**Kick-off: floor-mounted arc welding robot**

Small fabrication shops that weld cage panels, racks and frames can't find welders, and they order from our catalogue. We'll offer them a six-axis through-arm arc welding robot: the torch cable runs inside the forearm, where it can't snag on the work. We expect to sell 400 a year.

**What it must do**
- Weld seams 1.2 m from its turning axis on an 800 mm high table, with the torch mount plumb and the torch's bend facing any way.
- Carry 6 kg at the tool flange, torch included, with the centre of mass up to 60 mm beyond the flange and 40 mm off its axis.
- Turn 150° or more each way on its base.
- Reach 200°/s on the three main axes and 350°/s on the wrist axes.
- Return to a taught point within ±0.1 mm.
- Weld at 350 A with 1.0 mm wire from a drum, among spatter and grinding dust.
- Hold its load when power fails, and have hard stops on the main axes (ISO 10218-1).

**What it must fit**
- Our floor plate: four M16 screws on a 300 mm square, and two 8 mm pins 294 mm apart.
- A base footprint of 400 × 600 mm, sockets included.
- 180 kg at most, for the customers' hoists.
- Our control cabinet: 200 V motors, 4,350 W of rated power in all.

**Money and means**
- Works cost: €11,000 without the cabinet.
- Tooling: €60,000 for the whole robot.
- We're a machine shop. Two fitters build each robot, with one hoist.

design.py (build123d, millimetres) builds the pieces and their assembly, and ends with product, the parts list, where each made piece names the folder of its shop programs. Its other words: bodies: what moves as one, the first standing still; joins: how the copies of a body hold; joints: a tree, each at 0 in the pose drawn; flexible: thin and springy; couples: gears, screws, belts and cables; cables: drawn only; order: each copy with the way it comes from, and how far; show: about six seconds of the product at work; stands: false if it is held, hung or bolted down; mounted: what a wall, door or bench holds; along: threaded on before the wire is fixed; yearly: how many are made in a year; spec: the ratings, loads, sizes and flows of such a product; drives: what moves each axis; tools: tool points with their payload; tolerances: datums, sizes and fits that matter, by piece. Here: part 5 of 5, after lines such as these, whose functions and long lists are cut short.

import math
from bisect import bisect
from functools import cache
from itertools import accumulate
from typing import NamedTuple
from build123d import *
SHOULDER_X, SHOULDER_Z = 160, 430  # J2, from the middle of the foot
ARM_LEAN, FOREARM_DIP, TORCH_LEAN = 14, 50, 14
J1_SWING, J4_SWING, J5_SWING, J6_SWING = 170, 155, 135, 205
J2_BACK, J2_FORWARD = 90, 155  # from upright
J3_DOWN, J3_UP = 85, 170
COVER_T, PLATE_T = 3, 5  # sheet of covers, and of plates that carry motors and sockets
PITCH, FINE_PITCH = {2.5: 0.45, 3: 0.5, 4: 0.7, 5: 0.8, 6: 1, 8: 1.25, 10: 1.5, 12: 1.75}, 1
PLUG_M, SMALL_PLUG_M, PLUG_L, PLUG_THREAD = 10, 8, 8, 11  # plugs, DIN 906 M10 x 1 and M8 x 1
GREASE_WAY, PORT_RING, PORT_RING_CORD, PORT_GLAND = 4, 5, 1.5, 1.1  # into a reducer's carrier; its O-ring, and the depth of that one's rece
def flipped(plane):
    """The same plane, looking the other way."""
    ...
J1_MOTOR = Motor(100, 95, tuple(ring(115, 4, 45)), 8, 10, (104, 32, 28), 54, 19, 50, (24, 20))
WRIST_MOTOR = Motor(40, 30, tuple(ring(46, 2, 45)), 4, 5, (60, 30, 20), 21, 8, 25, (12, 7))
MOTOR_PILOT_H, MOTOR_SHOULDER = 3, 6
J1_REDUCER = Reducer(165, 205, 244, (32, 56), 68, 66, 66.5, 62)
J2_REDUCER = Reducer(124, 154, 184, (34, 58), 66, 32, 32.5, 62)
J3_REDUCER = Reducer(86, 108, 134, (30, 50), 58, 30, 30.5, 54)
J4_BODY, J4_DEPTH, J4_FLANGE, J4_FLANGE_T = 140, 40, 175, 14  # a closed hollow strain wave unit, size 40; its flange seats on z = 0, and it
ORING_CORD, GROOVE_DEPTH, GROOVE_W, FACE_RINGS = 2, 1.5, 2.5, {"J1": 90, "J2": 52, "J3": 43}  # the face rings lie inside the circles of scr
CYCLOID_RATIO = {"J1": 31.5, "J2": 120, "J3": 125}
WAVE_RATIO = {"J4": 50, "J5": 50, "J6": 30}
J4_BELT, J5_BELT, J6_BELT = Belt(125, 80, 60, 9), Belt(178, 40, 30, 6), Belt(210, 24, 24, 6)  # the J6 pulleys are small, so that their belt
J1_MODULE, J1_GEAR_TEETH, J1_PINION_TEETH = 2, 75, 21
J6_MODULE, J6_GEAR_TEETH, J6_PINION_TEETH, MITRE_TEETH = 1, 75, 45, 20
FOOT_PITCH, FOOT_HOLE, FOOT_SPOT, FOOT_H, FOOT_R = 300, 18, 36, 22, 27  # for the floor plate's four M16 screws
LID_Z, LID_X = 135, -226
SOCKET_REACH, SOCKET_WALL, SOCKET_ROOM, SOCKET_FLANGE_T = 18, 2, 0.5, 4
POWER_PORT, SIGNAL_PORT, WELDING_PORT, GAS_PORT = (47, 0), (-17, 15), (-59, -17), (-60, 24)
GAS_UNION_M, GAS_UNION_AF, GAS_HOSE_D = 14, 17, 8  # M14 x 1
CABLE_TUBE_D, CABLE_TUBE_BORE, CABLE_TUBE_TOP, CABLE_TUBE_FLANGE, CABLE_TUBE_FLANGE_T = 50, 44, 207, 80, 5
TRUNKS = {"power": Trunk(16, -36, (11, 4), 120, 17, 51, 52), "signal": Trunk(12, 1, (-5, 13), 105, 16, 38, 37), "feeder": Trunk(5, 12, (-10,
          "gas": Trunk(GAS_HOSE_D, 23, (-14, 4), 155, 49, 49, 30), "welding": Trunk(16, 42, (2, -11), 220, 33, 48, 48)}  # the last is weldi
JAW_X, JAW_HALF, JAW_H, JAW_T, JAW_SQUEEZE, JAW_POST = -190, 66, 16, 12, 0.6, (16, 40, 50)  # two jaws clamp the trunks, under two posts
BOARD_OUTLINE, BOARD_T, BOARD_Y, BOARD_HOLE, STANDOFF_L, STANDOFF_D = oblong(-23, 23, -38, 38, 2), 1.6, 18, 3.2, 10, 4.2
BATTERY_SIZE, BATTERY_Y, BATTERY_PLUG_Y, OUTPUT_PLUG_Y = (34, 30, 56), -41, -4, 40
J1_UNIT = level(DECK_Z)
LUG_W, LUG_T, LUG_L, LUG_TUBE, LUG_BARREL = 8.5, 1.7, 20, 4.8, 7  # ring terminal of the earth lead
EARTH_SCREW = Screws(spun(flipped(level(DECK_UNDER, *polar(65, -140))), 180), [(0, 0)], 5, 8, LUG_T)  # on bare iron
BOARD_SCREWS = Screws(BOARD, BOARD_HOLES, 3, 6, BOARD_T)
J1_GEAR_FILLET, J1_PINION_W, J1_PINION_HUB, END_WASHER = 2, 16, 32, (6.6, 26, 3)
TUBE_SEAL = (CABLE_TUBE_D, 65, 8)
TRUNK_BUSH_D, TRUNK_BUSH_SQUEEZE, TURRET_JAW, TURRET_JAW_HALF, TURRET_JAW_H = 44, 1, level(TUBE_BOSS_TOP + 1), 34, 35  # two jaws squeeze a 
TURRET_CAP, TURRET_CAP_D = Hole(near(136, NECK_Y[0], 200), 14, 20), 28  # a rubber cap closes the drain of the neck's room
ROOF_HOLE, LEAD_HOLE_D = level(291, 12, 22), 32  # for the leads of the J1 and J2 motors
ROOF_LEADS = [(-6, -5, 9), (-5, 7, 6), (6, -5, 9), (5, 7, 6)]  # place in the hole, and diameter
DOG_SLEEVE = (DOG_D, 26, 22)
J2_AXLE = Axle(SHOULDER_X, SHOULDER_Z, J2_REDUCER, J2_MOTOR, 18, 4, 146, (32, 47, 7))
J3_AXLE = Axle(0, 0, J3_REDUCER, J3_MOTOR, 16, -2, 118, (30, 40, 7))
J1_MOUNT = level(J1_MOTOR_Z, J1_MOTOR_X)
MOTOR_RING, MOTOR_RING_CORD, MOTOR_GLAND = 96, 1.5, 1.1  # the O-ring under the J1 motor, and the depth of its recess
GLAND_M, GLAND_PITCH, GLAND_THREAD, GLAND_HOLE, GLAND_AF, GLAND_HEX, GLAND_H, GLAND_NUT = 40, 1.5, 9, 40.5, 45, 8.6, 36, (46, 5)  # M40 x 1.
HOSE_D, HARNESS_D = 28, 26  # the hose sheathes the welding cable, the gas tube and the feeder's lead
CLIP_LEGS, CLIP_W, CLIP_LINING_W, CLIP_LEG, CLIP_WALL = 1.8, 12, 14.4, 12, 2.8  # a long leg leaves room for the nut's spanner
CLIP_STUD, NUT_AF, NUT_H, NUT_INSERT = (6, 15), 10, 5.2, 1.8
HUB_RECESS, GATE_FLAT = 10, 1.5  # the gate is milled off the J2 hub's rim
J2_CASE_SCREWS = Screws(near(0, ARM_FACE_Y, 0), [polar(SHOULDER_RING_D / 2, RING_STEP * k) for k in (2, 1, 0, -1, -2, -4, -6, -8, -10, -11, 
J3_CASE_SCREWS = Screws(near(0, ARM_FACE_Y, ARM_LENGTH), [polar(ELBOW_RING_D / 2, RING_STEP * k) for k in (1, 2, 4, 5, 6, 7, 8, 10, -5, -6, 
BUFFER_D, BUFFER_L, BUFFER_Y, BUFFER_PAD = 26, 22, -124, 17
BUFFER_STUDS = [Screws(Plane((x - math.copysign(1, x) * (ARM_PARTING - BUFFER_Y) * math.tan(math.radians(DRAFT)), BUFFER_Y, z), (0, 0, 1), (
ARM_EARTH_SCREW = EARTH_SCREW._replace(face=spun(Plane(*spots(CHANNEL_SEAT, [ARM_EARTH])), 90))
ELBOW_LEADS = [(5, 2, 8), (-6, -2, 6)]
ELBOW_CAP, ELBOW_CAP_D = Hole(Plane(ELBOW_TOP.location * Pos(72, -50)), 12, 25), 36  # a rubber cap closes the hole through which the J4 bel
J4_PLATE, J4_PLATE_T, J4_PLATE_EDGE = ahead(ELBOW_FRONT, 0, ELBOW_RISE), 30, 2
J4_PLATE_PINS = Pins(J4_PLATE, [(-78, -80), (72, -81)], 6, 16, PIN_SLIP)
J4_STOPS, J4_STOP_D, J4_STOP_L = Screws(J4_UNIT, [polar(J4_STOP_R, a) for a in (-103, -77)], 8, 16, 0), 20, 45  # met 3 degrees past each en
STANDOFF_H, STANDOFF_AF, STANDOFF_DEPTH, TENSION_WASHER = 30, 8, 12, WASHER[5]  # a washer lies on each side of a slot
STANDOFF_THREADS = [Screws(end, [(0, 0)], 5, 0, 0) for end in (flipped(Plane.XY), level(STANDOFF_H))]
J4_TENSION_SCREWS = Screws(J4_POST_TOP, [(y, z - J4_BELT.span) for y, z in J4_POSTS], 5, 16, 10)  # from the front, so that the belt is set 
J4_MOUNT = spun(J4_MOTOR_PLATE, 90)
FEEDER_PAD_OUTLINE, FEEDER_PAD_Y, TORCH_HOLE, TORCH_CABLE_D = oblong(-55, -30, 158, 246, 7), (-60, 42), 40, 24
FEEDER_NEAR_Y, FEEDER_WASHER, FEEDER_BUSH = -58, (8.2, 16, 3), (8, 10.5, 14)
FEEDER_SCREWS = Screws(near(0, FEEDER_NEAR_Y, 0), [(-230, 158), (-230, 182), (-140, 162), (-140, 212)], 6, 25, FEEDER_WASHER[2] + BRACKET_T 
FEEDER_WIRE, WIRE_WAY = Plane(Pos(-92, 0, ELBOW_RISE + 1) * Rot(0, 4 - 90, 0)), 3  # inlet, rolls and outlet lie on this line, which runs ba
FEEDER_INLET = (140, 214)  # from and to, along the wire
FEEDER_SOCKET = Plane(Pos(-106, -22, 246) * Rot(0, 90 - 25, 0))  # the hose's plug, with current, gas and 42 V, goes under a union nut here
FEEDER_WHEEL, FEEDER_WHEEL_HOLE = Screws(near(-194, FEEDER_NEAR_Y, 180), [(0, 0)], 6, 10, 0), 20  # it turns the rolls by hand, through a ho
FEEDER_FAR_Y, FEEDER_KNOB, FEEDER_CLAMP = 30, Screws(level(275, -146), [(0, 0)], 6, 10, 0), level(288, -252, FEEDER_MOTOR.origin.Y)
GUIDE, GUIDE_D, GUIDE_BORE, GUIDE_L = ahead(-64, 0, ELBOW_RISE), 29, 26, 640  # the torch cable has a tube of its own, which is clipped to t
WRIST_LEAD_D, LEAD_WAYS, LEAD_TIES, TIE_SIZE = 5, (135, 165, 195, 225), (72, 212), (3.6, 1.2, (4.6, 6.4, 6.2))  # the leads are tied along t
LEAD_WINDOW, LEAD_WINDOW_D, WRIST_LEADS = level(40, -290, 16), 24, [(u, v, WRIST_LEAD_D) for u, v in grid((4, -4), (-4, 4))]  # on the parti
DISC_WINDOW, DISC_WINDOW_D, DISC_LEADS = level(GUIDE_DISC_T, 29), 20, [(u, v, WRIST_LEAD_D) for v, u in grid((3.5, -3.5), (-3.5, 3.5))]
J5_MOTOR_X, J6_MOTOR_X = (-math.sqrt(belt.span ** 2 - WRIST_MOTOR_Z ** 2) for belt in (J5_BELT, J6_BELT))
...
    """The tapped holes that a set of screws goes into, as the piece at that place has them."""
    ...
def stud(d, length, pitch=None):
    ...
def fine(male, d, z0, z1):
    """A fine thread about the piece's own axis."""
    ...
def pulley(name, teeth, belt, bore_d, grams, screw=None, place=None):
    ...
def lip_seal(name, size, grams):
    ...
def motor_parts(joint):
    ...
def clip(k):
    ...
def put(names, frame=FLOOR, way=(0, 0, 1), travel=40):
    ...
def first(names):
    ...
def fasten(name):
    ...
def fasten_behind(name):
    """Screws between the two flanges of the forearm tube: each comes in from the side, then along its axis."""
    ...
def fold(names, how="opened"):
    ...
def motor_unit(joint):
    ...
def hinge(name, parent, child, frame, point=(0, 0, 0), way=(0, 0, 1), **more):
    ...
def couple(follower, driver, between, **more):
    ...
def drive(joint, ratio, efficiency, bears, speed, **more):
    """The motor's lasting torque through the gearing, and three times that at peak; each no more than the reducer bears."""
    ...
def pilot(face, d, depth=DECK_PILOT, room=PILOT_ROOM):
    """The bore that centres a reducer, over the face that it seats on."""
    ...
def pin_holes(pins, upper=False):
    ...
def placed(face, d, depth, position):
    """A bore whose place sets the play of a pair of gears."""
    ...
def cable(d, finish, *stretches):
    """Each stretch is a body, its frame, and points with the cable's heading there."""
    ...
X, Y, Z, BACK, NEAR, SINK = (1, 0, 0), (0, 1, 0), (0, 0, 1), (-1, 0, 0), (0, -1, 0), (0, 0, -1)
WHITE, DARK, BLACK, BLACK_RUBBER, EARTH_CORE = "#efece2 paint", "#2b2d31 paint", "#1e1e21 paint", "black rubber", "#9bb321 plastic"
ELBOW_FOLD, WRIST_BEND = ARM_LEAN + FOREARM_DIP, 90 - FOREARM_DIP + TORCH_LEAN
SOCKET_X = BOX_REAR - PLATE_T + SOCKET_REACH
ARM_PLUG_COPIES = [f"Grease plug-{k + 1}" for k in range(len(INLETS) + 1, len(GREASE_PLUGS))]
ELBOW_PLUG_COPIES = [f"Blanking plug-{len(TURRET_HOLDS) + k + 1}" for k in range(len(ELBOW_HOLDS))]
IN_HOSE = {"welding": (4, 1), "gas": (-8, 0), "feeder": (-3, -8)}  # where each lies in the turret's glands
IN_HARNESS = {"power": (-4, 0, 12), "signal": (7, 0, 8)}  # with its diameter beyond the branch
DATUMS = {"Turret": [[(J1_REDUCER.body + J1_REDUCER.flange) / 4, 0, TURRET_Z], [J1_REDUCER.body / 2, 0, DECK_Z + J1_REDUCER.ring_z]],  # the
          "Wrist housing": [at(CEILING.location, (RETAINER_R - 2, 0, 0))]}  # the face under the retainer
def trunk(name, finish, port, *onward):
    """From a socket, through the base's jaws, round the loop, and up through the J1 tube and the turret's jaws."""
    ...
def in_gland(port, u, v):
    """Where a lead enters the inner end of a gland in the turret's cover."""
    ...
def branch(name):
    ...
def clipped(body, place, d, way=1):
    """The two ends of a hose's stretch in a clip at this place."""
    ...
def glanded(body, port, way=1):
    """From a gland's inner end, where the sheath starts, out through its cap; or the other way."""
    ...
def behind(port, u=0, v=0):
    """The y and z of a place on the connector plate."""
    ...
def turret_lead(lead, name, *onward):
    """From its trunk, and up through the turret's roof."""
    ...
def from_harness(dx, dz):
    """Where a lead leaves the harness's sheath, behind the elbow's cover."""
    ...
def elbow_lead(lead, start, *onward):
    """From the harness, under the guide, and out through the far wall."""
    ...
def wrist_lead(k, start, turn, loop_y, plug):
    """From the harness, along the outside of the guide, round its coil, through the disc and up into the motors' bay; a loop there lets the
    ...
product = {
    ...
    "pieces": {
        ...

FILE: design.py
        **pulley("J6 pulley", J6_BELT.driven, J6_BELT, CROSS_SHAFT_D, 10, CROSS_PULLEY_SCREW, J6_PULLEY), **pulley("J6 motor pulley", J6_BELT.driver, J6_BELT, WRIST_MOTOR.shaft, 10, J6_SET_SCREW, J6_MOTOR_PULLEY),
        **{f"{joint} belt": {"bought": f"timing belt HTD 3M, 3 mm pitch, {belt.width} wide, endless, {belt.teeth} teeth", "material": "rubber", "finish": BLACK_RUBBER, "grams": round(belt.teeth * belt.width / 130), "flexible": True}
           for joint, belt in (("J4", J4_BELT), ("J5", J5_BELT), ("J6", J6_BELT))},
        **bought("Mitre gear", f"mitre gear, module 1, {MITRE_TEETH} teeth, bore {CROSS_SHAFT_D}, hardened", "hardened steel", "blackened steel", 15, threads=threads(GEARHEAD_MITRE_SCREW, GEARHEAD_MITRE, 4.5)),
        **{f"{kind} bearing {side} ring": {"bought": "{} {} x {} x {}".format(what, *size), "material": "bearing steel", "finish": "ground steel", "grams": grams}
           for kind, what, size, grams in (("Mitre", "shielded ball bearing 688,", MITRE_BEARING, 2), ("Quill", "shielded ball bearing MR148,", SMALL_BEARING, 1),
                                           ("Flange", "sealed angular contact ball bearing 71810, one of a back-to-back pair,", J6_BEARING, 26)) for side in ("inner", "outer")},
        **lip_seal("J1 lip seal", TUBE_SEAL, 20), **lip_seal("J2 lip seal", J2_AXLE.seal, 14), **lip_seal("J3 lip seal", J3_AXLE.seal, 8), **lip_seal("Flange lip seal", FLANGE_SEAL, 10),
        **bought("Cross shaft lip seal", "rotary shaft seal {} x {} x {}, type G, single lip, NBR".format(*CROSS_SEAL), "rubber NBR", BLACK_RUBBER, 0.5),
        **bought("Wrist vent plug", f"taper breather screw plug M{SMALL_PLUG_M}x1, thread as DIN906, with PTFE membrane, hexagon socket {SMALL_PLUG_M // 2}", "brass", "brass", 2.5, threads=stud(SMALL_PLUG_M, PLUG_L, FINE_PITCH)),
        **bought("Scissor spring", "compression spring, wire {}, outside {}, free length {}, 6 active coils, ends ground, 21 N/mm".format(*SCISSOR_SPRING), "spring steel", "steel", 0.32),
        **bought("Scissor spacer", "steel spacer {} x {} x {}".format(*SCISSOR_SPACER), "steel", "zinc steel", 0.4), **bought("Lead tie", f"nylon cable tie, {TIE_SIZE[0]} wide, closed round the guide and four leads", "PA6", "black plastic", 0.8),
        **{name: {"bought": f"rubber blanking plug for a {hole.d} mm hole", "material": "rubber", "finish": BLACK_RUBBER, "grams": grams} for name, hole, grams in (("Turret cap", TURRET_CAP, 4), ("Elbow cap", ELBOW_CAP, 6))},
        **{f"{joint} carrier O-ring": {"bought": f"ORING {d}x{ORING_CORD}"} for joint, d in FACE_RINGS.items()}, "Cable tube O-ring": {"bought": f"ORING {CABLE_TUBE_D - 2 * GROOVE_DEPTH:g}x{ORING_CORD}"},
        "J1 motor O-ring": {"bought": f"ORING {MOTOR_RING}x{MOTOR_RING_CORD}"}, **bought("Sealing ring", "flat sealing ring DIN 7603 6 x 10 x 1, copper, for M6", "copper", "copper", 0.4),
        **{name: {"bought": f"taper screw plug DIN906 M{m}x1, steel, hexagon socket {m // 2}", "material": "steel", "finish": "zinc steel", "grams": grams, "threads": stud(m, PLUG_L, FINE_PITCH)}
           for name, m, grams in (("Grease plug", PLUG_M, 4), ("Blanking plug", PLUG_M, 4), ("Wrist grease plug", SMALL_PLUG_M, 2.5))},
        "Inlet O-ring": {"bought": f"ORING {PORT_RING}x{PORT_RING_CORD}"}, "Neck O-ring": {"bought": f"ORING {NECK_D}x{ORING_CORD}"},
        **bought("J1 stop buffer", "urethane sleeve {} x {} x {}, 90 Shore A".format(*DOG_SLEEVE), "urethane", "#3a3a3a plastic", 6),
        **bought("Arm buffer", f"urethane buffer {BUFFER_D} x {BUFFER_L}, stud M{BUFFER_STUDS[0].m}", "urethane on steel", "#e6dfb4 plastic", 22, threads=stud(BUFFER_STUDS[0].m, BUFFER_STUDS[0].length)),
        **bought("J4 stop buffer", f"urethane buffer {J4_STOP_D} x {J4_STOP_L} on a steel core, stud M{J4_STOPS.m}", "urethane on steel", "#3a3a3a plastic", 70, threads=stud(J4_STOPS.m, J4_STOPS.length)),
        **bought("J5 stop buffer", f"urethane buffer {J5_STOP_D} x {J5_STOP_L} on a steel core, counterbored for M{J5_STOP_SCREW.m}", "urethane on steel", "#e6dfb4 plastic", 20),
        **bought("J1 end washer", "shaft end washer {} x {} x {}, hardened".format(*END_WASHER), "steel", "blackened steel", 12),

        **bought("Motor standoff", f"hexagon standoff M5 x {STANDOFF_H}, female-female, {STANDOFF_AF} across flats, brass", "brass", "brass", 11, threads=[t for end in STANDOFF_THREADS for t in threads(end, depth=STANDOFF_DEPTH)]),
        **{name: {"bought": f"ISO7089 M{group.m}"} for name, group in (("Standoff washer", J4_TENSION_SCREWS), ("J4 tension washer", J4_TENSION_SCREWS),
                                                                       ("Sensor screw washer", SENSOR_SCREWS), ("Feeder screw washer", FEEDER_SCREWS), ("J6 pinion washer", J6_PINION_SCREWS))},
        "Clip stud": {"bought": "STUD M{}x{}".format(*CLIP_STUD)}, "Clip nut": {"bought": f"ISO7040 M{CLIP_STUD[0]}"},
        "Board standoff": {"bought": f"STANDOFF M{BOARD_SCREWS.m}x{STANDOFF_L}"},
        **{name: {"bought": f"split brass cable gland M{GLAND_M} x {GLAND_PITCH}, cable 19 to 28 mm, IP67", "material": "nickel-plated brass", "finish": "nickel", "grams": 215, "threads": stud(GLAND_M, GLAND_THREAD, GLAND_PITCH)}
           for name in ("Hose gland", "Harness gland")},
        **bought("Gland nut", f"brass locknut M{GLAND_M} x {GLAND_PITCH}, {GLAND_NUT[0]} across flats", "nickel-plated brass", "nickel", 19, threads=[{**stud(GLAND_M, GLAND_NUT[1], GLAND_PITCH)[0], "male": False}]),
        **{name: {"bought": f"slit cable grommet with {count} {'holes' if count > 1 else 'hole'}, for a {hole} mm hole", "material": "rubber", "finish": BLACK_RUBBER, "grams": grams} for name, count, hole, grams in (
            ("Turret lead bush", len(ROOF_LEADS), LEAD_HOLE_D, 11), ("Elbow lead bush", len(ELBOW_LEADS), LEAD_HOLE_D, 11), ("Disc lead bush", len(DISC_LEADS), DISC_WINDOW_D, 4),
            ("Torch cable bush", 1, TORCH_HOLE, 14), ("Forearm lead bush", len(WRIST_LEADS), LEAD_WINDOW_D, 6))},
        **bought("Trunk bush", f"slit rubber clamp insert {TRUNK_BUSH_D} x {JAW_T}, with {len(TRUNKS)} holes", "rubber", BLACK_RUBBER, 15),
        **{name: {"bought": f"long-leg rubber-lined hose clip, {d} mm, band {CLIP_W} wide, M{CLIP_STUD[0]}", "material": "zinc steel", "finish": "#55575a paint", "grams": 15} for name, d in (("Hose clip", HOSE_D), ("Harness clip", HARNESS_D), ("Guide clip", GUIDE_D))},
        **bought("Power socket", "keyed circular flange socket MIL-DTL-5015, shell size 36, 31 contacts: 3 of 46 A, 14 of 23 A, 14 of 13 A, 500 V, with gasket", "aluminium", "#4d5345 paint", 190),
        **bought("Signal socket", "keyed bayonet flange socket MIL-DTL-26482, shell size 20, 41 contacts of 7.5 A, with gasket", "aluminium", "#4d5345 paint", 45),
        **bought("Welding socket", "insulated single-pole flange socket for welding cable, 400 A, with gasket", "PA6-GF30 and brass", "black plastic", 120),
        **bought("Gas union", f"bulkhead push-in union for {GAS_HOSE_D} mm tube, M{GAS_UNION_M} x 1, 10 bar", "nickel-plated brass", "nickel", 25, threads=stud(GAS_UNION_M, SOCKET_REACH, FINE_PITCH)),
        **bought("Earth lug", "bare ring terminal 4 mm2, M5", "copper, tinned", "tin", 1.5),
        **bought("Battery pack", "lithium thionyl chloride battery pack 3.6 V 8.5 Ah, not rechargeable, in a holder", "plastic", "black plastic", 75),
        **{name: {"bought": "four-roll wire feeder 42 V 90 W, with encoder and gas valve", "material": material, "finish": finish, "grams": grams, "threads": holes} for name, material, finish, grams, holes in (
            ("Wire feeder body", "aluminium", "#a9abb0 paint", 1700, threads(FEEDER_SCREWS) + threads(FEEDER_KNOB) + threads(FEEDER_WHEEL)), ("Wire feeder motor", "steel", "#3c3d42 paint", 1500, []),
            ("Wire feeder knob", "plastic", "black plastic", 15, stud(FEEDER_KNOB.m, FEEDER_KNOB.length)), ("Wire feeder outlet", "brass", "brass", 200, []), ("Wire feeder inlet", "brass", "#2e2e33 paint", 85, []),
            ("Wire feeder wheel", "plastic", "#3d1c20 plastic", 25, stud(FEEDER_WHEEL.m, FEEDER_WHEEL.length)))},
        **{name: {"bought": f"torch body 350 A with sprung shock sensor, insulated, 24 V, trips at 40 N, gives way {SENSOR_TILT} degrees", "material": "aluminium and brass", "finish": "#2e2e33 paint", "grams": grams, "threads": holes}
           for name, grams, holes in (("Shock sensor", 370, []), ("Shock sensor nose", 170, threads(NECK_SCREW, SENSOR, 11)))},
        **{name: {"bought": what, "material": "glass-filled PPS", "finish": "#4a3f2c plastic", "grams": 1} for name, what in (
            ("Sensor bush", "insulating flanged bush for M5, {} x {}, collar {}".format(*SENSOR_BUSH)), ("Feeder bush", "insulating flanged bush for M6, {} x {}, collar {}".format(*FEEDER_BUSH)),
            ("Feeder washer", "insulating washer {} x {} x {}".format(*FEEDER_WASHER)))},
        **bought("Neck sleeve", f"silicone insulating sleeve, bore {NECK_D}, wall {NECK_SLEEVE_T}, 250 C", "silicone", BLACK_RUBBER, 9),
        **bought("Nozzle insulator", f"torch nozzle insulator 350 A, with brass threads M{DIFFUSER_D} x 1 and M{NOZZLE_M} x 1", "brass and glass-filled phenolic", "#34343a plastic", 22,
                 threads=fine(False, DIFFUSER_D, 0, NOZZLE_THREAD) + fine(True, NOZZLE_M, NOZZLE_THREAD, 0)),
        **bought("Contact tip", "contact tip M6, for 1.0 mm wire", "copper", "copper", 10, threads=stud(TIP_STUD.m, TIP_STUD.length)),
        **{name: {"bought": f"{group.kind} M{group.m:g}x{group.length}", "finish": "blackened steel"} for name, (_, group) in SCREWS.items()},
        **{name: {"bought": f"ISO2338 {group.d}x{group.length}"} for name, (_, group) in PINS.items() if group is not SENSOR_PINS},
        **bought("Sensor dowel", f"insulating dowel pin {SENSOR_PINS.d} m6 x {SENSOR_PINS.length}, zirconia", "ceramic", "white plastic", 1.2)},

    "bodies": {
        "base": copies("Base"),
        "turret": copies("Turret", "J1 reducer case", "J1 case O-ring", "J1 case screw", "J1 lip seal", "J1 stop pin", "J1 stop buffer", "Grease plug-2", "Grease plug-4", *motor_parts("J1"), "J1 motor O-ring", "J1 motor screw", "J2 reducer carrier", "J2 carrier O-ring",
                         "J2 carrier screw", "J2 lip seal", *motor_parts("J2"), "J2 motor screw", "Turret cover", "Turret cover screw", "Hose gland", "Harness gland-1", "Turret lead bush", "Turret jaw", "Turret jaw screw", "Turret cap",
                         "Gland nut-1", "Gland nut-2", "Trunk bush", "Tower lid", "Tower lid screw", "Blanking plug-1", "Blanking plug-2", "Inlet O-ring-2"),
        "lower arm": copies("Lower arm", "J2 reducer case", "J2 case O-ring", "J2 case screw", "J2 dowel", "J3 reducer case", "J3 case O-ring", "J3 case screw", "J3 dowel", *ARM_PLUG_COPIES,
                            "Arm cover", "Arm cover screw", "Arm buffer", *clip(1), *clip(2), "Harness clip", "Harness clip screw", "Earth lug-2", "Arm earth screw"),
        "elbow": copies("Elbow housing", "J3 reducer carrier", "J3 carrier O-ring", "J3 carrier screw", "J3 lip seal", *motor_parts("J3"), "J3 motor screw", "Elbow cover", "Elbow cover screw", "Harness gland-2", "Elbow lead bush", "Elbow cap",
                        "Gland nut-3", "J3 screw ring", "Grease plug-3", "Inlet O-ring-3", *ELBOW_PLUG_COPIES, "Torch cable bush", "Feeder screw washer", "Guide tube", "Guide clip", "Guide clip screw", "Lead tie", "Wire feeder inlet", "Wire feeder wheel",
                        *clip(3), "Feeder bracket", "Feeder bush", "Feeder washer", "Bracket screw with thread lock", "Wire feeder body", "Wire feeder motor", "Wire feeder knob", "Wire feeder outlet", "Feeder screw with thread lock",
                        "J4 plate", "J4 plate screw", "J4 plate dowel", "J4 stop buffer", "J4 reducer case", "J4 case screw", "J4 through screw", "Motor standoff", "Standoff screw", "Standoff washer", "J4 motor plate", "J4 tension screw", "J4 tension washer", *motor_parts("J4"), "J4 motor screw", "J4 belt"),
        "forearm": copies("Forearm", "Forearm tube", "Forearm screw", "Forearm dowel", "J4 reducer output", "J4 hub", "J4 output screw", "Tube screw", "J4 dowel", "J4 stop dowel", "Cable sleeve", "Belt cover", "Belt cover screw", "Wrist motor plate",
                          "J5 tension screw", "J6 tension screw", "Forearm lead bush", *motor_parts("J5"), "J5 motor screw", *motor_parts("J6"), "J6 motor screw", "J5 reducer case", "J5 case O-ring", "J5 case screw", "J5 belt", "J6 belt",
                          "J5 stop buffer", "J5 stop screw", "Sleeve screw", "Guide disc", "Guide disc screw", "Disc lead bush"),
        "wrist": copies("Wrist housing", "J5 reducer output", "J5 output screw", "Quill", "Quill bearing outer ring", "Wrist lid", "Wrist lid screw", "J6 gearhead housing", "Gearhead screw", "Flange bearing outer ring",
                        "Bearing retainer", "Retainer screw", "Gear cover", "Gear cover screw", "Gear cover dowel", "Flange lip seal", "Wrist grease plug", "Wrist vent plug", "Mitre bearing outer ring", "Cross shaft lip seal"),
        "flange": copies("Flange shaft", "Flange bearing inner ring", "Flange nut", "Flange dowel", "Torch mount", "Torch mount screw", "Torch insulator", "Shock sensor", "Sensor bush", "Sensor screw", "Sensor screw washer",
                         "Sensor dowel", "Torch hood"),
        "torch": copies("Shock sensor nose", "Neck O-ring", "Torch neck", "Neck pin", "Neck clamp screw", "Neck sleeve", "Nose cap", "Nozzle insulator", "Gas diffuser", "Contact tip", "Gas nozzle"),
        "J1 input": copies("J1 reducer input shaft", "J1 gear", "J1 gear screw"),
        "J1 rotor": copies("J1 motor rotor", "J1 pinion", "J1 end washer", "J1 end screw with thread lock"),
        "J2 rotor": copies("J2 motor rotor", "J2 reducer input gear", "J2 end screw", "Sealing ring-1"),
        "J3 rotor": copies("J3 motor rotor", "J3 reducer input gear", "J3 end screw", "Sealing ring-2"),
        "J4 input": copies("J4 wave generator", "J4 pulley", "J4 pulley screw"),
        "J4 rotor": copies("J4 motor rotor", "J4 motor pulley", "J4 set screw"),
        "J5 input": copies("J5 wave generator", "J5 pulley", "J5 pulley screw"),
        "J5 rotor": copies("J5 motor rotor", "J5 motor pulley", "J5 set screw"),
        "J6 pinion": copies("J6 gearhead output", "J6 pinion", "J6 pinion screw", "J6 pinion washer", "Scissor spacer", "Scissor spring", "J6 scissor gear"),
        "J6 input": copies("J6 gearhead input shaft", "Mitre gear-2", "Gearhead set screw"),
        "cross shaft": copies("Cross shaft", "Mitre bearing inner ring", "Quill bearing inner ring", "Mitre gear-1", "Cross gear set screw", "J6 pulley", "Cross pulley set screw"),
        "J6 rotor": copies("J6 motor rotor", "J6 motor pulley", "J6 set screw")},

    # the small bearings' bores, dowels, clinch parts and lip seals are drawn at their nominal sizes, and are tight by their own tolerances or knurls
    # the flange bearings slide into place, and are clamped by the retainer and the nut
    "joins": [*[[copy, f"{seat_in}-1", "press"] for names, seat_in in (
                  ("J1 dowel", "Base"), ("Board standoff", "Battery lid"), ("J1 lip seal, J2 lip seal", "Turret"), ("J2 dowel", "J2 reducer case"), ("J3 dowel", "J3 reducer case"), ("J3 lip seal, J4 plate dowel", "Elbow housing"),
                  ("J4 dowel, J4 stop dowel", "J4 hub"), ("Forearm dowel", "Forearm tube"), ("Mitre bearing outer ring, Quill bearing outer ring, Cross shaft lip seal", "Quill"), ("Mitre bearing inner ring, Quill bearing inner ring", "Cross shaft"),
                  ("Gear cover dowel", "Wrist housing"), ("Flange dowel", "Flange shaft"), ("Flange lip seal", "Gear cover"),
                  ("Clip stud-1, Clip stud-2", "Arm cover"), ("Clip stud-3", "Elbow cover"), ("Turret lead bush", "Turret"), ("Elbow lead bush, Elbow cap", "Elbow housing"),
                  ("J1 stop pin, Turret cap", "Turret"), ("Torch cable bush", "Feeder bracket"), ("Forearm lead bush", "Forearm"), ("Sensor dowel", "Torch mount"), ("Neck pin", "Torch neck"),
                  ("Tube liner", "Cable tube"), ("Disc lead bush", "Guide disc")) for copy in copies(*names.split(", "))],
              ["Torch hood-1", "Shock sensor-1", "snap"], ["Nose cap-1", "Shock sensor nose-1", "snap"], ["Torch neck-1", "Shock sensor nose-1", "clamp"],
              ["Trunk bush-1", "Turret jaw-2", "clamp"], ["Guide tube-1", "Guide clip-1", "clamp"], *[[copy, "Guide tube-1", "tie"] for copy in copies("Lead tie")]],

    # the controller keeps forearm and torch off the lower arm, the turret, the base and the floor, where these ranges together would let them meet
    "joints": [
        hinge("J1", "base", "turret", J1, range=[-J1_SWING, J1_SWING]),
        hinge("J2", "turret", "lower arm", ARM, way=Y, range=[ARM_LEAN - J2_BACK, ARM_LEAN + J2_FORWARD]),
        hinge("J3", "lower arm", "elbow", ELBOW, way=NEAR, range=[ELBOW_FOLD - J3_DOWN, ELBOW_FOLD + J3_UP]),
        hinge("J4", "elbow", "forearm", J4, range=[-J4_SWING, J4_SWING]),
        hinge("J5", "forearm", "wrist", FORE, way=NEAR, range=[WRIST_BEND - J5_SWING, WRIST_BEND + J5_SWING]),
        hinge("J6", "wrist", "flange", on(WRIST, FLANGE), range=[-J6_SWING, J6_SWING]),
        {**hinge("sensor", "flange", "torch", on(WRIST, SENSOR), (0, 0, SENSOR_PIVOT), holds_by=copies("Shock sensor", "Shock sensor nose")), "type": "ball",
         "range": dict.fromkeys(("tilt", "lean", "turn"), [-SENSOR_TILT, SENSOR_TILT])},
        hinge("J1 input", "turret", "J1 input", J1), hinge("J1 rotor", "turret", "J1 rotor", J1_DRIVE, way=SINK),
        hinge("J2 rotor", "turret", "J2 rotor", J2_DRIVE, way=SINK), hinge("J3 rotor", "elbow", "J3 rotor", J3_DRIVE),
        hinge("J4 input", "elbow", "J4 input", J4), hinge("J4 rotor", "elbow", "J4 rotor", J4_DRIVE),
        hinge("J5 input", "forearm", "J5 input", J5), hinge("J5 rotor", "forearm", "J5 rotor", J5_DRIVE),
        hinge("J6 pinion", "wrist", "J6 pinion", on(WRIST, GEARHEAD)), hinge("J6 input", "wrist", "J6 input", on(WRIST, GEARHEAD)),
        hinge("cross shaft", "wrist", "cross shaft", on(WRIST, CROSS_SHAFT)), hinge("J6 rotor", "forearm", "J6 rotor", J6_DRIVE)],

    "couples": [
        couple("J1 input", "J1", ("J1 reducer input shaft", "J1 reducer case"), ratio=CYCLOID_RATIO["J1"], unit=True),
        couple("J1 rotor", "J1 input", ("J1 pinion", "J1 gear"), ratio=-J1_GEAR_TEETH / J1_PINION_TEETH),
        couple("J2 rotor", "J2", ("J2 reducer input gear", "J2 reducer case"), ratio=-CYCLOID_RATIO["J2"], unit=True),
        couple("J3 rotor", "J3", ("J3 reducer input gear", "J3 reducer case"), ratio=CYCLOID_RATIO["J3"], unit=True),
        couple("J4 input", "J4", ("J4 wave generator", "J4 reducer output"), ratio=-WAVE_RATIO["J4"], unit=True),
        couple("J4 rotor", "J4 input", ("J4 motor pulley", "J4 pulley"), belt="J4 belt-1"),
        couple("J5 input", "J5", ("J5 wave generator", "J5 reducer output"), ratio=-WAVE_RATIO["J5"], unit=True),
        couple("J5 rotor", "J5 input", ("J5 motor pulley", "J5 pulley"), belt="J5 belt-1"),
        couple("J6 pinion", "J6", ("J6 pinion", "Flange shaft"), ratio=-J6_GEAR_TEETH / J6_PINION_TEETH),
        couple("J6 input", "J6 pinion", ("J6 gearhead input shaft", "J6 gearhead output"), ratio=-WAVE_RATIO["J6"], unit=True),
        couple("cross shaft", "J6 input", ("Mitre gear-1", "Mitre gear-2"), ratio=1),
        couple("J6 rotor", "cross shaft", ("J6 motor pulley", "J6 pulley"), belt="J6 belt-1")],

    "drives": [
        drive("J1", CYCLOID_RATIO["J1"] * J1_GEAR_TEETH / J1_PINION_TEETH, 0.83, (490, 1225), 240),
        drive("J2", CYCLOID_RATIO["J2"], 0.85, (600, 1500), 240),
        drive("J3", CYCLOID_RATIO["J3"], 0.85, (245, 612), 230),
        drive("J4", WAVE_RATIO["J4"] * J4_BELT.driven / J4_BELT.driver, 0.4, (137, 402), 430),  # the hollow unit's seals drag
        drive("J5", WAVE_RATIO["J5"] * J5_BELT.driven / J5_BELT.driver, 0.7, (16, 34), 430),
        drive("J6", WAVE_RATIO["J6"] * J6_GEAR_TEETH / J6_PINION_TEETH, 0.65, (6.6, 15), 630, **{"with": "J5"})],
    "tools": [{"on": "Flange shaft-1", "at": at(on(WRIST, FLANGE)), "payload_kg": 6}],

    # The controller's cabinet holds the six servo stages, the 24 V supply and the stop circuit, which takes the drives' torque off and drops the brakes.
    # Motor rail, 200 V three-phase from each stage, by the power socket: J1 6 A (18 peak), J2 11.3 A (34), J3 4.4 A (13), J4 2.6 A (8), J5 and J6 0.9 A (3) each.
    # J2's phases have that socket's 46 A contacts; J1, J3, J4 and the earth have those of 23 A.
    # Brake rail, 24 V, 3 A in all: a relay output for each brake, with a pair of cores in its motor's power lead.
    # Encoder rail, 5 V, 0.9 A in all, by the signal socket: a screened lead from each stage's encoder input; the battery board adds 3.6 V, 0.6 mA, while the mains are off.
    # Shock sensor, 24 V, 10 mA, normally closed: by two cores of the torch cable and the feeder's lead to the signal socket, and so to the stop circuit's input.
    # Welding supply: 350 A at 32 V by its own socket and a 70 mm2 cable, shielding gas by the union, and 42 V, 5 A for the feeder's motor and valve by the signal socket; the work's return lead doesn't pass the robot.
    # Earth: from the power socket to a screw of its own on the base, by a core of each power lead to its motor's frame and that link, and by a core of the harness to a screw in the lower arm.
    # No mains part lies in the wrist or beyond it.
    # The loom runs unbroken from the base's sockets to the plugs of the motors and the feeder; harness and hose are its sheathed stretches, and the boots on its branches aren't drawn
    # Nothing is plugged to the turret's or the elbow's cover: each slides off along the loom once its glands are slackened.
    "cables": [
        trunk("power", BLACK_RUBBER, POWER_PORT, branch("power")),  # motor power and brakes
        trunk("signal", BLACK_RUBBER, SIGNAL_PORT, branch("signal")),  # encoders
        trunk("welding", BLACK_RUBBER, WELDING_PORT, (-2, -22, 249, -0.3, -0.7, 0.9), (-20, -56, 267, -0.5, -0.8, 0), (-42, -82, 256, -0.8, -0.6, -0.7), in_gland(PORTS[0], *IN_HOSE["welding"])),  # welding current
        trunk("gas", "#2f5d9b plastic", GAS_PORT, (-22, -8, 246, -0.6, -1, 0.7), (-58, -77, 242, -0.7, -0.9, 0.2), in_gland(PORTS[0], *IN_HOSE["gas"])),  # shielding gas
        trunk("feeder", BLACK_RUBBER, (SIGNAL_PORT[0] - 10, SIGNAL_PORT[1] - 4), (-16, -13, 240, -0.6, -0.9, 0.5), (-35, -46, 236, -0.4, -1, -0.1), in_gland(PORTS[0], *IN_HOSE["feeder"])),  # the feeder and the sensor
        cable(3, EARTH_CORE, ("base", FLOOR, (SOCKET_X, *behind(POWER_PORT, 4, -16), *X), (JAW_X, -48, 38, *X), (-146, -48, 57, *X)), ("base", on(FLOOR, EARTH_SCREW.face), (LUG_L + 30, 0, 14, -1, 0, -0.4), (LUG_L - LUG_W / 2, 0, LUG_TUBE / 2, *BACK))),  # earth
        cable(3, EARTH_CORE, ("lower arm", ARM, (-26, -160, 330, -0.4, 0.2, -1)), ("lower arm", on(ARM, ARM_EARTH_SCREW.face), (LUG_L - LUG_W / 2, 0, LUG_TUBE / 2, *BACK))),  # the harness's earth core, to the lower arm
        *[cable(1.5, colour, ("base", FLOOR, (LID_X + x, BATTERY_Y + BATTERY_SIZE[1] / 2, 100, *Y), (LID_X + x, BATTERY_PLUG_Y, 121, *Z))) for x, colour in ((-1.25, "red plastic"), (1.25, "black plastic"))],  # battery to its board
        cable(5, BLACK_RUBBER, ("base", FLOOR, (LID_X, OUTPUT_PLUG_Y, 121, *SINK), (-202, OUTPUT_PLUG_Y, 99, *X), (-166, 12, 99, *NEAR), (-194, -14, 97, *BACK), (-230, 8, 96, -1, 1, 0),
                                (SOCKET_X, *behind(SIGNAL_PORT, -5, 9), *BACK))),  # board to the signal socket; its loop lets the lid be laid aside with the lead plugged in
        turret_lead(ROOF_LEADS[0], "power", (-26, 0, 350, *BACK)), turret_lead(ROOF_LEADS[1], "signal", (-26, 0, 380, *BACK)),  # J1 power, J1 encoder
        turret_lead(ROOF_LEADS[2], "power", (90, 161, SHOULDER_Z, *X)), turret_lead(ROOF_LEADS[3], "signal", (90, 191, SHOULDER_Z, *X)),  # J2 power, J2 encoder
        *[cable(IN_HARNESS[name][2], BLACK_RUBBER, ("turret", FLOOR, branch(name), *crest, in_gland(PORTS[1], *IN_HARNESS[name][:2])))
          for name, crest in (("power", [(14, -12, 260, 0.2, -1, 0.7), (20, -40, 266, 0.2, -1, -0.2)]), ("signal", [(5, -20, 261, 0.3, -0.8, 0.2), (20, -78, 264, 0.5, -0.8, -0.1)]))],  # the rest of both trunks, on into the harness
        cable(HARNESS_D, "#232326 rubber", glanded("turret", PORTS[1]), ("turret", FLOOR, (84, -284, 291, 1, -0.4, 1)),
              ("lower arm", ARM, (-5, -239, 10, 0.1, 0.7, 1)), *(clipped("lower arm", place, HARNESS_D) for place in HARNESS_CLIPS), ("lower arm", ARM, (-52, -212, 593, -0.2, -0.8, 1)),
              ("elbow", ELBOW, (-61, -310, 36, 0.1, -0.5, 1), (8, -288, 164, 0.9, 1, 0.7)), glanded("elbow", PORTS[2], -1)),  # harness of J3 to J6; its loops, 500 long round J2 and 630 round J3, bend on three diameters or more
        cable(HOSE_D, "#2c2c2f rubber", glanded("turret", PORTS[0]), ("turret", FLOOR, (-66, -314, 239, 0.5, -1, 0), (-28, -354, 245, 1, -0.6, 0.2), (106, -331, 324, 0.7, 0.7, 1)), ("lower arm", ARM, (-37, -249, 50, 0, 0.9, 1)),
              *(clipped("lower arm", place * Pos(0, 0, COVER_T), HOSE_D) for place in CLIPS[:2]), ("lower arm", ARM, (10, -242, 535, 0.9, -1, 0.9)),
              ("elbow", ELBOW, (92, -311, 51, 0.7, -0.7, 1), (169, -323, 118, 1, 0.4, 0.7), (226, -250, 163, 0.2, 1, 0.3), (198, -155, 193, -0.9, 1, 0.4)), clipped("elbow", CLIPS[2] * Pos(0, 0, COVER_T), HOSE_D, -1),
              ("elbow", ELBOW, (40, -99, 301, -1, 0.8, 0.7), (-25, -49, 305, -1, 0.6, -0.5)), ("elbow", on(ELBOW, FEEDER_SOCKET), (0, 0, 0, *SINK))),  # welding current, gas and feeder leads
        elbow_lead(ELBOW_LEADS[0], (6, -4), (45, 131, 135, -0.5, 0, -1), (0, 105, 56, *SINK)), elbow_lead(ELBOW_LEADS[1], (7, 4), (30, 134, 126, -0.4, 0, -1), (0, 134.5, 56, *SINK)),  # J3 power, J3 encoder
        *[cable(6, BLACK_RUBBER, ("elbow", ELBOW, from_harness(*start), *slack, (x, -40, J4_MOUNT.origin.Z, *Y)))
          for start, slack, x in (((-1, -8), [(53, -66, 156, -1, 0.3, -0.8), (15, -64, 129, -1, 0.3, -0.6)], 0), ((-6, -4), [(37, -61, 156, -1, 0.1, -0.6), (4, -69, 136, -1, -0.1, -0.6)], -24))],  # J4 power, J4 encoder
        wrist_lead(0, (1, 8), [(38, -45, 204, -0.8, 1, 0.4), (37, -20, 211, 0.7, 1, 0.2)], 14, (J6_MOTOR_X + 24, -23)),  # J6 encoder
        wrist_lead(1, (-5, 7), [(44, -61, 194, -0.9, 1, 0.4), (32, -33, 203, 0.2, 1, 0.1)], 26, (J5_MOTOR_X - 24, -9)),  # J5 encoder
        wrist_lead(2, (-1, 2), [(54, -68, 183, -1, 0.8, 0.4), (30, -38, 191, 0, 1, 0.2)], 8, (J6_MOTOR_X + 24, -48)),  # J6 power
        wrist_lead(3, (-8, 2), [(47, -63, 180, -0.6, 1, 0.2), (31, -30, 185, 0.2, 1, 0.2)], 20, (J5_MOTOR_X - 24, -34)),  # J5 power
        cable(TORCH_CABLE_D, "#1c1c1e rubber", ("elbow", on(ELBOW, FEEDER_WIRE), (0, 0, 0, *SINK)), ("elbow", on(ELBOW, GUIDE), (0, 0, 0, *Z), (0, 0, GUIDE_L, *Z)), ("forearm", FORE, (-190, 0, 0, *X), (-80, 24, 22, 1, 0.1, 0)),
              ("wrist", WRIST, (0, 0, -56, *SINK)), ("flange", on(WRIST, SENSOR), (0, 0, -SENSOR_STUB[1], *Z))),  # torch cable: wire, gas, current and the sensor's cores
        cable(LINER_D, "steel", ("flange", on(WRIST, SENSOR), (0, 0, -SENSOR_STUB[1], *Z)), ("torch", on(WRIST, TORCH_NECK), (0, 0, NECK_STRAIGHT, *Z)),
              ("torch", on(WRIST, NECK_END), (0, 0, -NECK_TIP, *Z), (0, 0, DIFFUSER_L - TIP_STUD.length, *Z))),  # the wire's liner, on to the contact tip
        cable(12, "#2e8f7c plastic", ("elbow", on(ELBOW, FEEDER_WIRE), (0, 0, FEEDER_INLET[1], *Z)), ("elbow", ELBOW, (-378, 0, 187, -0.7, 0, -0.7), (-401, 0, 112, 0.2, 0, -1)),
              ("turret", FLOOR, (-182, 0, 1328, -0.2, 0, -1), (-176, 0, 1157, 0.12, 0, -1), (-142, 0, 917, 0.08, 0, -1), (-150, 0, 698, -0.2, 0, -1), (-216, 0, 555, -0.7, 0, -0.7), (-316, 0, 498, *BACK),
               (-389, 10, 552, *Z), (-302, 20, 615, *X), (-205, 34, 540, 0.1, 0.2, -1)),
              ("base", FLOOR, (-290, 150, 220, -0.3, 0.3, -1), (-400, 260, 6, -0.7, 0.7, 0)))],  # wire conduit, from the drum

    # "wound": an endless belt is laid over its motor's pulley, slides onto the driven one as the motor goes in, and is tensioned in the slots; "opened": an O-ring is stretched into its groove
    # cables are drawn in before the covers go on, and the reducers are greased with their vents open; the steps leave that out
    "order": [
        first("Base"), fasten("J1 dowel"),
        {"group": "J1 reducer", "steps": [first("J1 reducer case, J1 reducer carrier, J1 reducer input shaft"), fold("J1 case O-ring"), put("J1 carrier O-ring, Inlet O-ring-1", way=SINK), put("J1 gear"), fasten("J1 gear screw")]},
        {"group": "stop pin", "steps": [first("J1 stop pin"), put("J1 stop buffer", travel=70)]},
        {"group": "turret", "steps": [first("Turret"), put("@stop pin", way=SINK, travel=50), put("J1 lip seal", way=SINK, travel=60), put("@J1 reducer", way=SINK, travel=60), fasten("J1 case screw")]},
        put("@turret", travel=90), fasten("J1 carrier screw"),
        {"group": "cable tube", "steps": [first("Cable tube"), fold("Cable tube O-ring"), put("Tube liner", travel=150)]}, put("@cable tube", way=SINK, travel=230), fasten("Cable tube screw"),
        put("Earth lug-1", way=SINK), fasten("Earth screw"), put("Trunk jaw-1", way=SINK, travel=90), put("Trunk jaw-2", way=SINK, travel=70), fasten("Jaw screw"), put("Cable pan", way=SINK), fasten("Pan screw"),
        put("Turret jaw-1", way=NEAR, travel=200), put("Trunk bush", way=NEAR, travel=190), put("Turret jaw-2", way=NEAR, travel=170), fasten("Turret jaw screw"), put("Turret cap", way=NEAR, travel=70),
        {"group": "J1 motor", "steps": [first(motor_unit("J1")), put("J1 pinion", way=SINK, travel=60), put("J1 end washer", way=SINK), fasten("J1 end screw with thread lock")]},
        put("J1 motor O-ring", travel=120), put("@J1 motor", travel=180), fasten("J1 motor screw"), put("Tower lid-1", way=Y, travel=60), put("Tower lid-2", way=NEAR, travel=60), fasten("Tower lid screw"), put("Turret lead bush", travel=20),
        *[put(f"Grease plug-{k + 1}", GREASE_PLUGS[k], travel=12) for k in (0, 1, 3)], put("Blanking plug-1, Blanking plug-2", way=Y, travel=12),

        put("J2 lip seal", J2, travel=70),
        {"group": "J2 reducer", "steps": [first("J2 reducer case, J2 reducer carrier, J2 reducer input gear"), fold("J2 case O-ring"), put("J2 carrier O-ring, Inlet O-ring-2", J2, SINK), fasten("J2 dowel")]},
        put("@J2 reducer", J2, travel=140), fasten("J2 carrier screw"), put(motor_unit("J2"), J2, SINK, 80), fasten("J2 motor screw"), put("Sealing ring-1", J2), fasten("J2 end screw"),
        put("Lower arm", J2, travel=60), fasten("J2 case screw"), *[put(f"Arm buffer-{k + 1}", on(ARM, stud.face), travel=14) for k, stud in enumerate(BUFFER_STUDS)],

        {"group": "J3 reducer", "steps": [first("J3 reducer case, J3 reducer carrier, J3 reducer input gear"), fold("J3 case O-ring"), put("J3 carrier O-ring, Inlet O-ring-3", J3, SINK), fasten("J3 dowel")]},
        {"group": "elbow", "steps": [first("Elbow housing"), put("J3 lip seal", J3, travel=70), put("@J3 reducer", J3, travel=140), put("J3 screw ring", J3, SINK), fasten("J3 carrier screw"),
                                     put(motor_unit("J3"), J3, SINK, 70), fasten("J3 motor screw"), put("Sealing ring-2", J3), fasten("J3 end screw"), fasten("J4 plate dowel"), put("Elbow lead bush", way=Y, travel=20),
                                     put("Grease plug-3", GREASE_PLUGS[2], travel=12), put(", ".join(ELBOW_PLUG_COPIES), way=Y, travel=12)]},
        put("@elbow", J3, SINK, 60), fasten("J3 case screw"), put(", ".join(ARM_PLUG_COPIES), J3, travel=16),

        {"group": "J4 motor", "steps": [first(motor_unit("J4")), put("J4 motor plate", J4), fasten("J4 motor screw"), put("J4 motor pulley", J4), fasten("J4 set screw"), put("Motor standoff", J4), fasten("Standoff screw"),
                                        put("Standoff washer", J4), fold("J4 belt", "wound")]},
        {"group": "J4 drive", "steps": [first("J4 reducer case, J4 reducer output, J4 wave generator"), put("J4 plate", J4, SINK, 60), fasten("J4 case screw"), put("J4 stop buffer", J4, travel=60),
                                        put("J4 pulley", J4, SINK), fasten("J4 pulley screw"), put("@J4 motor", J4, SINK, 50), put("J4 tension washer", J4, travel=40), fasten("J4 tension screw")]},
        {"group": "J4 hub", "steps": [first("J4 hub"), fasten("J4 dowel"), fasten("J4 stop dowel")]},

        put("@J4 drive", J4, travel=160), fasten("J4 plate screw"), fasten("J4 through screw"), put("@J4 hub", J4), fasten("J4 output screw"), put("Cable sleeve", J4, travel=130), fasten("Sleeve screw"),
        put("Guide clip", way=NEAR, travel=130), put("Guide tube", J4, travel=280), fasten("Guide clip screw"), fold("Lead tie-1", "tied"), fold("Lead tie-2", "tied"), put("Elbow cap", on(ELBOW, ELBOW_CAP.face), travel=12),
        put("Forearm tube", J4, travel=400), *fasten_behind("Tube screw"), fasten("Forearm dowel"),

        {"group": "cross shaft", "steps": [first("Quill"), put("Cross shaft lip seal", J5, SINK), put("Mitre bearing outer ring, Mitre bearing inner ring", J5, SINK), put("Cross shaft", J5, travel=80),
                                           put("Quill bearing outer ring, Quill bearing inner ring", J5), put("Mitre gear-1", J5, SINK), fasten("Cross gear set screw")]},
        {"group": "gearhead", "steps": [first("J6 gearhead housing, J6 gearhead input shaft, J6 gearhead output"), put("Mitre gear-2", WRIST), fasten("Gearhead set screw")]},
        {"group": "J6 pinion", "steps": [first("J6 pinion"), put("Scissor spring", WRIST, SINK, 10), put("J6 scissor gear", WRIST, SINK, 10), put("Scissor spacer", WRIST, SINK, 10)]},
        {"group": "J5 reducer", "steps": [first("J5 reducer case, J5 reducer output, J5 wave generator"), fold("J5 case O-ring")]},
        *[{"group": f"{joint} motor", "steps": [first(motor_unit(joint)), put(f"Wrist motor plate-{k + 1}", J5), fasten(f"{joint} motor screw"), put(f"{joint} motor pulley", J5), fasten(f"{joint} set screw"),
                                                 fold(f"{joint} belt", "wound")]}
          for k, joint in enumerate(("J5", "J6"))],
        {"group": "forearm", "steps": [
            first("Forearm"), {**first("Forearm lead bush"), "path": [[length * v for v in toward(FORE, way)] for length, way in ((32, Z), (30, X), (170, NEAR))]},
            put("@J5 reducer", J5, SINK, 50), fasten("J5 case screw"), put("Wrist housing", J5, SINK, 10), put("@cross shaft", J5, SINK, 125), fasten("J5 output screw"),
            put("@gearhead", WRIST, SINK, 90), fasten("Gearhead screw"), put("@J6 pinion", WRIST, SINK), put("J6 pinion washer", WRIST, SINK, 10), fasten("J6 pinion screw"),
            put("Flange bearing outer ring-2, Flange bearing inner ring-2", WRIST, SINK), put("Flange bearing outer ring-1, Flange bearing inner ring-1", WRIST, SINK), put("Bearing retainer", WRIST, SINK), fasten("Retainer screw"),
            put("Flange shaft", WRIST, SINK, 50), put("Flange nut", WRIST, travel=10), fasten("Gear cover dowel"), put("Gear cover", WRIST, SINK), fasten("Gear cover screw"), put("Flange lip seal", WRIST, SINK),
            put("Wrist lid", J5, SINK, 10), fasten("Wrist lid screw"), *[put(f"Wrist grease plug-{k + 1}", on(WRIST, plug), travel=12) for k, (plug, _) in enumerate(WRIST_PLUGS)], put("Wrist vent plug", on(WRIST, WRIST_VENT[0]), travel=12),
            put("J5 pulley", J5), fasten("J5 pulley screw"), put("J6 pulley", J5), fasten("Cross pulley set screw"),
            put("@J5 motor", J5, travel=130), fasten("J5 tension screw"), put("@J6 motor", J5, travel=130), fasten("J6 tension screw"), put("Belt cover", J5), fasten("Belt cover screw"),
            put("J5 stop buffer", J5, SINK, 180), fasten("J5 stop screw"), put("Guide disc", J4, SINK), fasten("Guide disc screw"), put("Disc lead bush", J4, SINK)]},
        put("@forearm", J4, travel=120), *fasten_behind("Forearm screw"),

        {"group": "connector plate", "steps": [first("Connector plate"), put("Power socket, Signal socket, Welding socket, Gas union", way=BACK), fasten("Socket screw"), fasten("Power socket screw")]},
        put("@connector plate", way=BACK), fasten("Connector plate screw"),
        {"group": "battery lid", "steps": [first("Battery lid"), put("Board standoff"), put("Battery board", way=SINK), fasten("Board screw"), put("Battery pack", way=SINK), fasten("Battery screw")]},
        put("@battery lid", travel=70), fasten("Battery lid screw"),
        {"group": "turret cover", "steps": [first("Turret cover"), put("Hose gland, Harness gland-1", way=NEAR), put("Gland nut-1, Gland nut-2", way=Y)]},
        put("@turret cover", way=NEAR, travel=50), fasten("Turret cover screw"),
        {"group": "arm cover", "steps": [first("Arm cover"), put("Clip stud-1, Clip stud-2", way=Y), put("Hose clip-1, Hose clip-2", way=NEAR), put("Clip nut-1, Clip nut-2", way=NEAR)]},
        put("Harness clip, Earth lug-2", way=NEAR), fasten("Harness clip screw"), fasten("Arm earth screw"), put("@arm cover", way=NEAR), fasten("Arm cover screw"),
        {"group": "elbow cover", "steps": [first("Elbow cover"), put("Clip stud-3", way=Y), put("Harness gland-2", way=NEAR), put("Gland nut-3", way=Y)]},
        put("@elbow cover", way=NEAR, travel=50), fasten("Elbow cover screw"), put("Hose clip-3", way=NEAR), put("Clip nut-3", way=NEAR),
        put("Feeder bracket", J4, SINK), fasten("Bracket screw with thread lock"), put("Torch cable bush", J4, SINK, 20), put("Feeder bush", way=NEAR), put("Feeder washer", way=Y),
        put("Wire feeder body, Wire feeder motor, Wire feeder knob, Wire feeder outlet, Wire feeder inlet", way=Y, travel=100), put("Feeder screw washer", way=NEAR), fasten("Feeder screw with thread lock"), put("Wire feeder wheel", way=NEAR),

        fasten("Flange dowel"), put("Torch mount", WRIST, SINK), fasten("Torch mount screw"), fasten("Sensor dowel"), put("Torch insulator", WRIST, SINK), put("Shock sensor, Shock sensor nose", WRIST, SINK),
        put("Sensor bush", WRIST, SINK, 12), put("Sensor screw washer", WRIST, SINK, 12), fasten("Sensor screw"), put("Torch hood", WRIST, SINK, 110), fold("Neck O-ring"),
        {"group": "neck", "steps": [first("Torch neck"), fasten("Neck pin")]},
        put("@neck", WRIST, SINK), fasten("Neck clamp screw"), *[{**first(name), "along": "Torch neck-1"} for name in ("Neck sleeve", "Nose cap")],
        put("Gas diffuser", TIP), put("Nozzle insulator", TIP, travel=50), put("Contact tip", TIP), put("Gas nozzle", TIP, travel=70)],

    "show": [
        {"move": {"J1": -40, "J2": 4, "J3": 30, "J4": 30, "J5": -25, "J6": -110}, "seconds": 1.2},
        {"move": {"J1": -25, "J2": 18, "J3": 16, "J4": 20, "J5": 0, "J6": -110}, "seconds": 0.8},
        {"move": {"J1": 0, "J2": 10, "J3": 8, "J4": 0, "J5": 0, "J6": 0}, "seconds": 1.2, "steady": True},
        {"move": {"J1": 25, "J2": 18, "J3": 16, "J4": -20, "J5": 0, "J6": 110}, "seconds": 1.2, "steady": True},
        {"move": {"J1": 30, "J2": 4, "J3": 34, "J4": -30, "J5": -25, "J6": 110}, "seconds": 0.8},
        {"move": {"J1": 0, "J2": 0, "J3": 0, "J4": 0, "J5": 0, "J6": 0}, "seconds": 1.2}],

    "stands": False,
    "mounted": copies("Base"),
    "spec": {"grams": 154000, "watts": 4350, "volts": 200, "mates": [["Base-1", f"holes {FOOT_PITCH}"]],
             "flows": [{"of": "argon", "bar": 0.1, "in": at(on(WRIST, SENSOR), (0, 0, 3 - SENSOR_STUB[1])), "out": at(on(WRIST, NECK_END), (NOZZLE_BORE / 2 - 2, 0, NOZZLE_L - 3)), "bore": 1.5}]},
    # the turret's pilots for J1 and J2 set the play of the motors' gears: the first is ground, the second milled to size and gauged; the two holes of a pair of dowels are reamed in one set-up
    "tolerances": {name: {"general": "ISO 2768-mK", **({"datums": DATUMS[name]} if name in DATUMS else {}), "features": features} for name, features in {
        "Base": [pilot(J1_UNIT, J1_REDUCER.carrier)],
        "Turret": [{"at": DATUMS["Turret"][1], "size": "H7"}, placed(J1_MOUNT, J1_MOTOR.pilot, MOTOR_PILOT_H, 0.05), pilot(J2_AXLE.unit, J2_REDUCER.carrier, room=0)],
        "Lower arm": [pilot(J2_CASE_SCREWS.face, J2_REDUCER.body, HUB_RECESS), pilot(J3_CASE_SCREWS.face, J3_REDUCER.body, HUB_RECESS)],
        "Elbow housing": pin_holes(J4_PLATE_PINS),
        "J4 plate": [pilot(Plane.XY, J4_BODY, J4_PLATE_T), *pin_holes(J4_PLATE_PINS.seen_from(J4_PLATE), upper=True)],
        "Wrist housing": [*pin_holes(GEAR_COVER_PINS), placed(CEILING, J6_BEARING[1], J6_BEARING[2], 0.03), placed(flipped(GEARHEAD), GEARHEAD_D, GEARHEAD_L / 2, 0.03),
                          {"at": at(CEILING.location, ((J6_BEARING[1] + J6_LIP_BORE) / 4, 0, BEARING_PROUD - 2 * J6_BEARING[2])), "place": SEAT_BAND}],
        "Gear cover": pin_holes(GEAR_COVER_PINS.seen_from(GEAR_COVER), upper=True)}.items()},
}
